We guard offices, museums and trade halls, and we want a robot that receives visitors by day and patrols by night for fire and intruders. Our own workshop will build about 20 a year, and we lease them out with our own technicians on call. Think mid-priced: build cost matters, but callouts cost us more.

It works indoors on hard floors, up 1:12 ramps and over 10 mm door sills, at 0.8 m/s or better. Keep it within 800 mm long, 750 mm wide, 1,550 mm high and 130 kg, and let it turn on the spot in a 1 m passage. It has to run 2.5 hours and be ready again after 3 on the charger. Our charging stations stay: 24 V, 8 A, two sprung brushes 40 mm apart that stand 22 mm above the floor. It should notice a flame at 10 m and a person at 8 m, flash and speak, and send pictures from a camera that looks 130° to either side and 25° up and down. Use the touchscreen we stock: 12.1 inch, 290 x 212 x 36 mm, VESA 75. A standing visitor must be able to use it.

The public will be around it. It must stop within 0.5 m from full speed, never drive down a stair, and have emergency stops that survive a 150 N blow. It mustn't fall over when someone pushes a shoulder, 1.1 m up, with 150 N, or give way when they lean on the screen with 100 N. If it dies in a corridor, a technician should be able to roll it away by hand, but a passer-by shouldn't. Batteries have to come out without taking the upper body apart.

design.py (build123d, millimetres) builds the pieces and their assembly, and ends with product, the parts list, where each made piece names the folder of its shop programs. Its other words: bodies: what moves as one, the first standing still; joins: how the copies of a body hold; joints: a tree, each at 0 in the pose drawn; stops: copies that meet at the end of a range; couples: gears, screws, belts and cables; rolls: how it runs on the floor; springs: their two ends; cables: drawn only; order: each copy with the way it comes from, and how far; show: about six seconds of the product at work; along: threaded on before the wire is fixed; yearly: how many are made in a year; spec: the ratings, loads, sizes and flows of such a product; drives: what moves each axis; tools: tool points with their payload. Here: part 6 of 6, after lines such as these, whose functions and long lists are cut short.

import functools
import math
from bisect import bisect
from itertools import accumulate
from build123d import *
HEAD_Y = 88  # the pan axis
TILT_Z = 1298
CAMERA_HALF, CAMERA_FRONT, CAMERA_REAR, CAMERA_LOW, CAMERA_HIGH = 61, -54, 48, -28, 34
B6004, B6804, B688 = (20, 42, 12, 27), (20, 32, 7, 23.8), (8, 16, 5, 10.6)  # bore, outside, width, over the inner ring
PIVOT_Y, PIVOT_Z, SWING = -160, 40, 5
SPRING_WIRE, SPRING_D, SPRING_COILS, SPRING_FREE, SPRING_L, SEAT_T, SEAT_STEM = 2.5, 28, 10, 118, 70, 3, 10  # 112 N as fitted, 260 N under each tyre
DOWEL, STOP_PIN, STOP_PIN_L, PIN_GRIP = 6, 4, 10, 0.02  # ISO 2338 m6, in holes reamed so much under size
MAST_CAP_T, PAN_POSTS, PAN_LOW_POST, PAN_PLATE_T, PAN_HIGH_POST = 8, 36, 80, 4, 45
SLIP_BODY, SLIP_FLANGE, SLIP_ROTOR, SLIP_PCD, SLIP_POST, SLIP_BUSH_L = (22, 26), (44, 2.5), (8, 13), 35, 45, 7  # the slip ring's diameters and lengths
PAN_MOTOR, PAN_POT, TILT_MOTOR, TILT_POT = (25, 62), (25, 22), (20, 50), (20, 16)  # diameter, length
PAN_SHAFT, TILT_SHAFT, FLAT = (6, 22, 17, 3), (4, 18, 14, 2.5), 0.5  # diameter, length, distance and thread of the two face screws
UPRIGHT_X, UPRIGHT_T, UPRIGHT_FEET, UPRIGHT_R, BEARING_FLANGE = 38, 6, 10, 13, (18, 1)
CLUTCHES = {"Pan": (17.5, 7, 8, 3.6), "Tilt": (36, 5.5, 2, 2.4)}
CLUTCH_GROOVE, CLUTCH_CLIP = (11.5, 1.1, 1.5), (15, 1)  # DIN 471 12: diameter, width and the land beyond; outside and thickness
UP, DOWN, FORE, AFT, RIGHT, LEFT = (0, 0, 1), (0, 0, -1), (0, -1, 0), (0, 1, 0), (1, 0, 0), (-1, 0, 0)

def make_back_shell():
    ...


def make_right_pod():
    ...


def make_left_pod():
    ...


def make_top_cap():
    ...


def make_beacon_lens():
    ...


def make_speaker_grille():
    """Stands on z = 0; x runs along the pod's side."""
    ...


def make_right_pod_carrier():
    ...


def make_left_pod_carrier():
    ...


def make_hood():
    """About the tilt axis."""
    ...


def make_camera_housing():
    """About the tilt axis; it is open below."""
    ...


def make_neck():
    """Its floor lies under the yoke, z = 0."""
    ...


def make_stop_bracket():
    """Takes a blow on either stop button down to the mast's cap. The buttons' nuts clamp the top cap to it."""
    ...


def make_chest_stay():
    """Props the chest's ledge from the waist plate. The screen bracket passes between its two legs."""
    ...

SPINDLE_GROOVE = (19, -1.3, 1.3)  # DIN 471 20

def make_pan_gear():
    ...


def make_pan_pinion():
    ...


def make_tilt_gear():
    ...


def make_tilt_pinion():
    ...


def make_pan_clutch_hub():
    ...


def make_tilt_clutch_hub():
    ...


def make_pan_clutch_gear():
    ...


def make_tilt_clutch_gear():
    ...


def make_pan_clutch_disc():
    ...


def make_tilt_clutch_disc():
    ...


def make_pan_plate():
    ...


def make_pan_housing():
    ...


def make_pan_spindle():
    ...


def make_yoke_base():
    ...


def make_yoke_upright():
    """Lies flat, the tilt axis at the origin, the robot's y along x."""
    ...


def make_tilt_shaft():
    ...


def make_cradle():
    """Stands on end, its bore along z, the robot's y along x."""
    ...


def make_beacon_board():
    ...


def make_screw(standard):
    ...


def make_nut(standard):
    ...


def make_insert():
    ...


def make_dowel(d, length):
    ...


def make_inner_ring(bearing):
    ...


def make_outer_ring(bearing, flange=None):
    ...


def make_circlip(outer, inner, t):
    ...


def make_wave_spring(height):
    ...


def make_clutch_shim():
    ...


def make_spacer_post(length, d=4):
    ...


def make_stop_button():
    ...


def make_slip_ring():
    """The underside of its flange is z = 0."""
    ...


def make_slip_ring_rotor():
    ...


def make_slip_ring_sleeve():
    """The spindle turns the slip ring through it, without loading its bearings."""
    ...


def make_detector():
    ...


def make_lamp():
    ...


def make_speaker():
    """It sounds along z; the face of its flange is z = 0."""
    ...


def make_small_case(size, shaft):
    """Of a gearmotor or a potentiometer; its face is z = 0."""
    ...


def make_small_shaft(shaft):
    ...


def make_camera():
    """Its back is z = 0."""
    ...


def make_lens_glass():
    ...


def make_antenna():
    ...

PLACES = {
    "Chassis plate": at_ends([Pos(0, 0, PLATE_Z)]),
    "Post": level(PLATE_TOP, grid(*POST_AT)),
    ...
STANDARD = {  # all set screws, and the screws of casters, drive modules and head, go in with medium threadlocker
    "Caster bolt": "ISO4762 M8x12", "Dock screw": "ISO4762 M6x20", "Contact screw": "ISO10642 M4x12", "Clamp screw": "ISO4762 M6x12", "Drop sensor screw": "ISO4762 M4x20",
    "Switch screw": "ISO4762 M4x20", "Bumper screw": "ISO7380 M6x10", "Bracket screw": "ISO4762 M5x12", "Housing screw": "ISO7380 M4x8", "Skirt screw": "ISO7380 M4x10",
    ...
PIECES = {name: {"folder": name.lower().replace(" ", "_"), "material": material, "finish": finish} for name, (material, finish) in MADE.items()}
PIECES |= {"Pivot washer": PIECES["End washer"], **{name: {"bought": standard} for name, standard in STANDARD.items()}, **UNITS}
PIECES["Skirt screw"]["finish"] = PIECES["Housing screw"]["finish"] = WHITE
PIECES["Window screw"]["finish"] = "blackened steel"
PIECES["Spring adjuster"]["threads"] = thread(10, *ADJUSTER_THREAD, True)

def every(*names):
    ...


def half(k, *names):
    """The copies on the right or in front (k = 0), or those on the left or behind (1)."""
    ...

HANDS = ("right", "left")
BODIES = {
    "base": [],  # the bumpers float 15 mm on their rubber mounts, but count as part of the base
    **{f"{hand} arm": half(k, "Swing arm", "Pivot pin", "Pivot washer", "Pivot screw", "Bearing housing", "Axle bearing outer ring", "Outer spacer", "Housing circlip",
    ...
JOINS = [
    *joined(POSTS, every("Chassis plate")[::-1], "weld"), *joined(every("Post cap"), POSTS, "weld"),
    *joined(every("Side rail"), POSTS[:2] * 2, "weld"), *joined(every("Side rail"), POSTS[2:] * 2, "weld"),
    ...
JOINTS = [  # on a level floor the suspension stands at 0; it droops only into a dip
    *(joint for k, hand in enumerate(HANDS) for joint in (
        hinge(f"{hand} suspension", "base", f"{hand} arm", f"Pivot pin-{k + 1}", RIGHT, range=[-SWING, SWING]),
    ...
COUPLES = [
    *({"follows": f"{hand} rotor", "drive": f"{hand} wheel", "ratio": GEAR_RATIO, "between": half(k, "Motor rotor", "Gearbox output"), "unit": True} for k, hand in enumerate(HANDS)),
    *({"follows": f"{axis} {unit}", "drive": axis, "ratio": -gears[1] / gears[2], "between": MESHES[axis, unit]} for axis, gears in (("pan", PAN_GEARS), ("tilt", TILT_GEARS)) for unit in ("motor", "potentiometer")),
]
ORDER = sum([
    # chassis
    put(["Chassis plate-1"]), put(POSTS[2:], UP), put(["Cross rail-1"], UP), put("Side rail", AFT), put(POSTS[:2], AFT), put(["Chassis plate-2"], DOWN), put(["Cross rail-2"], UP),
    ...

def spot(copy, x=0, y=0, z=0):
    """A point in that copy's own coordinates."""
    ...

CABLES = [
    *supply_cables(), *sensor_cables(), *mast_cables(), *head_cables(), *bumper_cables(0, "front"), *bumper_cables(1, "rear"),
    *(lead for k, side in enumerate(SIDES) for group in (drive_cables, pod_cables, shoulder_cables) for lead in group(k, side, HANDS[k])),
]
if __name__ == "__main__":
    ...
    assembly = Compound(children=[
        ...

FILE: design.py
        *[at * make_insert() for at in PLACES["Rib insert"]],  # Rib insert
        *[at * make_screw(STANDARD["Rib screw"]) for at in PLACES["Rib screw"]],  # Rib screw
        *[at * make_chest_stay() for at in PLACES["Chest stay"]],  # Chest stay
        *[at * make_screw(STANDARD["Stay screw"]) for at in PLACES["Stay screw"]],  # Stay screw
        *[at * make_screw(STANDARD["Stay foot screw"]) for at in PLACES["Stay foot screw"]],  # Stay foot screw
        *[at * make_right_pod_carrier() for at in PLACES["Right pod carrier"]],  # Right pod carrier
        *[at * make_left_pod_carrier() for at in PLACES["Left pod carrier"]],  # Left pod carrier
        *[at * make_insert() for at in PLACES["Carrier insert"]],  # Carrier insert
        *[at * make_screw(STANDARD["Carrier screw"]) for at in PLACES["Carrier screw"]],  # Carrier screw
        *[at * make_detector() for at in PLACES["Detector"]],  # Detector
        *[at * make_screw(STANDARD["Detector screw"]) for at in PLACES["Detector screw"]],  # Detector screw
        *[at * make_lamp() for at in PLACES["Lamp"]],  # Lamp
        *[at * make_screw(STANDARD["Lamp screw"]) for at in PLACES["Lamp screw"]],  # Lamp screw
        *[at * make_right_pod() for at in PLACES["Right pod"]],  # Right pod
        *[at * make_left_pod() for at in PLACES["Left pod"]],  # Left pod
        *[at * make_speaker_grille() for at in PLACES["Speaker grille"]],  # Speaker grille
        *[at * make_speaker() for at in PLACES["Speaker"]],  # Speaker
        *[at * make_screw(STANDARD["Speaker screw"]) for at in PLACES["Speaker screw"]],  # Speaker screw
        *[at * make_screw(STANDARD["Grille screw"]) for at in PLACES["Grille screw"]],  # Grille screw
        *[at * make_back_shell() for at in PLACES["Back shell"]],  # Back shell
        *[at * make_screw(STANDARD["Back screw"]) for at in PLACES["Back screw"]],  # Back screw
        *[at * make_top_cap() for at in PLACES["Top cap"]],  # Top cap
        *[at * make_screw(STANDARD["Cap screw"]) for at in PLACES["Cap screw"]],  # Cap screw
        *[at * make_beacon_board() for at in PLACES["Beacon board"]],  # Beacon board
        *[at * make_beacon_lens() for at in PLACES["Beacon lens"]],  # Beacon lens
        *[at * make_screw(STANDARD["Beacon screw"]) for at in PLACES["Beacon screw"]],  # Beacon screw
        *[at * make_stop_button() for at in PLACES["Stop button"]],  # Stop button
        *[at * make_nut("panel nut") for at in PLACES["Stop button nut"]],  # Stop button nut
        *[at * make_stop_bracket() for at in PLACES["Stop bracket"]],  # Stop bracket
        *[at * make_screw(STANDARD["Stop bracket screw"]) for at in PLACES["Stop bracket screw"]],  # Stop bracket screw
        *[at * make_spacer_post(PAN_LOW_POST) for at in PLACES["Long post"]],  # Long post
        *[at * make_spacer_post(PAN_HIGH_POST) for at in PLACES["Short post"]],  # Short post
        *[at * make_spacer_post(SLIP_POST) for at in PLACES["Slip ring post"]],  # Slip ring post
        *[at * make_slip_ring() for at in PLACES["Slip ring"]],  # Slip ring
        *[at * make_slip_ring_rotor() for at in PLACES["Slip ring rotor"]],  # Slip ring rotor
        *[at * make_slip_ring_sleeve() for at in PLACES["Slip ring sleeve"]],  # Slip ring sleeve
        *[at * make_screw(STANDARD["Slip ring screw"]) for at in PLACES["Slip ring screw"]],  # Slip ring screw
        *[at * make_pan_plate() for at in PLACES["Pan plate"]],  # Pan plate
        *[at * make_pan_housing() for at in PLACES["Pan housing"]],  # Pan housing
        *[at * make_screw(STANDARD["Pan housing screw"]) for at in PLACES["Pan housing screw"]],  # Pan housing screw
        *[at * make_outer_ring(B6804) for at in PLACES["Pan bearing outer ring"]],  # Pan bearing outer ring
        *[at * make_inner_ring(B6804) for at in PLACES["Pan bearing inner ring"]],  # Pan bearing inner ring
        *[at * make_pan_spindle() for at in PLACES["Pan spindle"]],  # Pan spindle
        *[at * make_circlip(23.5, SPINDLE_GROOVE[0], 1.2) for at in PLACES["Spindle circlip"]],  # Spindle circlip
        *[at * make_pan_gear() for at in PLACES["Pan gear"]],  # Pan gear
        *[at * make_screw(STANDARD["Pan gear set screw"]) for at in PLACES["Pan gear set screw"]],  # Pan gear set screw
        *[at * make_dowel(STOP_PIN, STOP_PIN_L) for at in PLACES["Gear stop pin"]],  # Gear stop pin
        *[at * make_dowel(STOP_PIN, STOP_PIN_L) for at in PLACES["Housing stop pin"]],  # Housing stop pin
        *[at * make_small_case(PAN_MOTOR, PAN_SHAFT) for at in PLACES["Pan motor"]],  # Pan motor
        *[at * make_small_shaft(PAN_SHAFT) for at in PLACES["Pan motor shaft"]],  # Pan motor shaft
        *[at * make_small_case(PAN_POT, PAN_SHAFT) for at in PLACES["Pan potentiometer"]],  # Pan potentiometer
        *[at * make_small_shaft(PAN_SHAFT) for at in PLACES["Pan potentiometer shaft"]],  # Pan potentiometer shaft
        *[at * make_screw(STANDARD["Pan unit screw"]) for at in PLACES["Pan unit screw"]],  # Pan unit screw
        *[at * make_pan_pinion() for at in PLACES["Pan pinion"]],  # Pan pinion
        *[at * make_screw(STANDARD["Pan pinion set screw"]) for at in PLACES["Pan pinion set screw"]],  # Pan pinion set screw
        *[at * make_yoke_base() for at in PLACES["Yoke base"]],  # Yoke base
        *[at * make_screw(STANDARD["Yoke screw"]) for at in PLACES["Yoke screw"]],  # Yoke screw
        *[at * make_neck() for at in PLACES["Neck"]],  # Neck
        *[at * make_screw(STANDARD["Neck screw"]) for at in PLACES["Neck screw"]],  # Neck screw
        *[at * make_yoke_upright() for at in PLACES["Yoke upright"]],  # Yoke upright
        *[at * make_screw(STANDARD["Upright screw"]) for at in PLACES["Upright screw"]],  # Upright screw
        *[at * make_outer_ring(B688, BEARING_FLANGE) for at in PLACES["Tilt bearing outer ring"]],  # Tilt bearing outer ring
        *[at * make_inner_ring(B688) for at in PLACES["Tilt bearing inner ring"]],  # Tilt bearing inner ring
        *[at * make_tilt_shaft() for at in PLACES["Tilt shaft"]],  # Tilt shaft
        *[at * make_tilt_gear() for at in PLACES["Tilt gear"]],  # Tilt gear
        *[at * make_screw(STANDARD["Tilt gear set screw"]) for at in PLACES["Tilt gear set screw"]],  # Tilt gear set screw
        *[at * make_small_case(TILT_MOTOR, TILT_SHAFT) for at in PLACES["Tilt motor"]],  # Tilt motor
        *[at * make_small_shaft(TILT_SHAFT) for at in PLACES["Tilt motor shaft"]],  # Tilt motor shaft
        *[at * make_small_case(TILT_POT, TILT_SHAFT) for at in PLACES["Tilt potentiometer"]],  # Tilt potentiometer
        *[at * make_small_shaft(TILT_SHAFT) for at in PLACES["Tilt potentiometer shaft"]],  # Tilt potentiometer shaft
        *[at * make_screw(STANDARD["Tilt unit screw"]) for at in PLACES["Tilt unit screw"]],  # Tilt unit screw
        *[at * make_tilt_pinion() for at in PLACES["Tilt pinion"]],  # Tilt pinion
        *[at * make_screw(STANDARD["Tilt pinion set screw"]) for at in PLACES["Tilt pinion set screw"]],  # Tilt pinion set screw
        *[at * make_pan_clutch_hub() for at in PLACES["Pan clutch hub"]],  # Pan clutch hub
        *[at * make_pan_clutch_disc() for at in PLACES["Pan clutch disc"]],  # Pan clutch disc
        *[at * make_pan_clutch_gear() for at in PLACES["Pan clutch gear"]],  # Pan clutch gear
        *[at * make_wave_spring(CLUTCHES["Pan"][3]) for at in PLACES["Pan clutch spring"]],  # Pan clutch spring
        *[at * make_clutch_shim() for at in PLACES["Pan clutch shim"]],  # Pan clutch shim
        *[at * make_circlip(CLUTCH_CLIP[0], CLUTCH_GROOVE[0], CLUTCH_CLIP[1]) for at in PLACES["Pan clutch circlip"]],  # Pan clutch circlip
        *[at * make_screw(STANDARD["Pan clutch set screw"]) for at in PLACES["Pan clutch set screw"]],  # Pan clutch set screw
        *[at * make_tilt_clutch_hub() for at in PLACES["Tilt clutch hub"]],  # Tilt clutch hub
        *[at * make_tilt_clutch_disc() for at in PLACES["Tilt clutch disc"]],  # Tilt clutch disc
        *[at * make_tilt_clutch_gear() for at in PLACES["Tilt clutch gear"]],  # Tilt clutch gear
        *[at * make_wave_spring(CLUTCHES["Tilt"][3]) for at in PLACES["Tilt clutch spring"]],  # Tilt clutch spring
        *[at * make_clutch_shim() for at in PLACES["Tilt clutch shim"]],  # Tilt clutch shim
        *[at * make_circlip(CLUTCH_CLIP[0], CLUTCH_GROOVE[0], CLUTCH_CLIP[1]) for at in PLACES["Tilt clutch circlip"]],  # Tilt clutch circlip
        *[at * make_screw(STANDARD["Tilt clutch set screw"]) for at in PLACES["Tilt clutch set screw"]],  # Tilt clutch set screw
        *[at * make_cradle() for at in PLACES["Cradle"]],  # Cradle
        *[at * make_screw(STANDARD["Cradle set screw"]) for at in PLACES["Cradle set screw"]],  # Cradle set screw
        *[at * make_camera() for at in PLACES["Camera"]],  # Camera
        *[at * make_screw(STANDARD["Camera screw"]) for at in PLACES["Camera screw"]],  # Camera screw
        *[at * make_camera_housing() for at in PLACES["Camera housing"]],  # Camera housing
        *[at * make_lens_glass() for at in PLACES["Lens glass"]],  # Lens glass
        *[at * make_hood() for at in PLACES["Hood"]],  # Hood
        *[at * make_screw(STANDARD["Hood screw"]) for at in PLACES["Hood screw"]],  # Hood screw
        *[at * make_antenna() for at in PLACES["Antenna"]],  # Antenna
    ])

product = {
    "name": "Guard robot for fire and intruder patrols",
    "yearly": 20,
    "pieces": PIECES,
    "bodies": BODIES,
    "joins": JOINS,
    "joints": JOINTS,
    "stops": [{"joint": f"{hand} suspension", "at": way * SWING, "between": [f"Swing arm-{k + 1}", f"Buffer-{k + first}"]} for k, hand in enumerate(HANDS) for way, first in ((1, 1), (-1, 3))],
    "couples": COUPLES,
    "rolls": {"along": list(FORE), "wheels": [[f"{hand} wheel", f"Tyre-{k + 1}"] for k, hand in enumerate(HANDS)] + [[f"caster wheel {k + 1}", copy] for k, copy in enumerate(every("Caster wheel"))]},
    "springs": [{"copy": copy, **{end: [body, [round(c, 3) for c in spot(copy, z=z)]] for end, body, z in (("from", f"{hand} arm", 0), ("to", "base", SPRING_L))}} for copy, hand in zip(every("Spring"), HANDS)],
    "drives": [
        *({"joint": f"{hand} wheel", "by": half(k, "Motor stator", "Motor rotor"), "rated": 10, "peak": 25, "speed": 570, "brake": True} for k, hand in enumerate(HANDS)),
        {"joint": "pan", "by": ["Pan motor-1", "Pan motor shaft-1"], "rated": 0.5, "peak": 1.2, "speed": 60, "brake": False},
        {"joint": "tilt", "by": ["Tilt motor-1", "Tilt motor shaft-1"], "rated": 0.3, "peak": 0.8, "speed": 45, "brake": False},
    ],

    "tools": [{"on": "Camera-1", "at": [0, HEAD_Y + CAMERA_FRONT, TILT_Z], "payload_kg": 0}],  # the head carries nothing but its own camera
    # Rails. 24 V: two batteries in series, through the 40 A main fuse to the power board; the charging contacts feed it through a 15 A fuse and three diodes, at 8 A.
    #   Motor bus, 24 V, 16 A rated and 40 A peak: through the contactor, after a precharge, and a 15 A fuse for each driver board (orange cables, 1.5 mm2).
    #   Keyed 24 V, 4.3 A: through a 7.5 A fuse and the key switch to the safety relay, the radio, both converters and the computer, which feeds the monitor.
    #   12 V, 3 A, loaded with 1.3: step-down converter on the power board, to the controller board, the range sensors and both protective-stop loops.
    #   12 V, 5 A, loaded with 2.5 at the peak of an alarm: a second one, to the torso board alone (grey cables). No plug fits a socket of another job.
    #   5 V, 0.5 A: a regulator each on the controller board and the torso board; 3.3 V, 0.1 A: one on the controller board.
    # Wheel motors: a synchronous H-bridge on each driver board, limited to 20 A and 100 C (white); encoders: two counters of the controller's processor (green).
    #   Both are wired alike, and turn clockwise, seen from the shaft, with plus on pin 1. The controller's right drive socket has its legs crossed, so both roll the same way.
    # Brakes: a 1 A fuse and a MOSFET on each driver board (grey), which lifts the brake only while the controller enables that bridge.
    #   The knob behind the screwed rear door lifts both through Bowden cables (black), without any power. The door doesn't go back on while it is pulled.
    # Pan and tilt motors: the TB6612 on the torso board, which also reads both potentiometers (grey). The head's leads and the antenna's pass through the slip ring.
    #   A hand that pushes the head makes a clutch slip, at the drive's peak; the potentiometers follow the head.
    # Sonars, infrared and optical sensors: RS-485 bus with 12 V from the controller board (blue). Detectors, lamps, speakers, beacons: torso board (grey).
    # Monitor, floor camera, microphone and the radio's data: computer. Head camera: through the torso board and the mast's data cable to the computer.
    # Emergency stop (yellow): both stop buttons and the release knob lie in both channels of the safety relay. One of its contacts drops the contactor; the other
    #   disables the bridges, closes the brakes and sends the head's driver to standby. Only the key resets it, through the contactor's mirror contact.
    # Protective stop (yellow): at each end the safety edge, the bumper switch and six drop sensors form one loop; the front one also holds the floor contacts of the
    #   optical sensors. When it opens, gates on the controller board stop and brake both wheels, and allow nothing but a straight move away. A watchdog there stops all moves.
    #   At any angle to an edge a drop sensor crosses it 55 mm of travel or more before a wheel does; at speed the optical sensors' contacts open first.
    "cables": CABLES,
    "order": ORDER,
    "show": [
        {"move": {"roll": 700, "pan": 45}, "seconds": 1.5},
        {"move": {"pan": -110, "tilt": 20}, "seconds": 2},
        {"light": True, "move": {"pan": -25, "tilt": -15}, "seconds": 1.5},
        {"move": {"roll": 0, "pan": 0, "tilt": 0}, "seconds": 1.5},
    ],
    "spec": {"grams": 115000, "size": [666, None, 1400], "volts": 24, "run_hours": 2.5, "mates": [["Screen bracket-1", "VESA 75"]]},
}
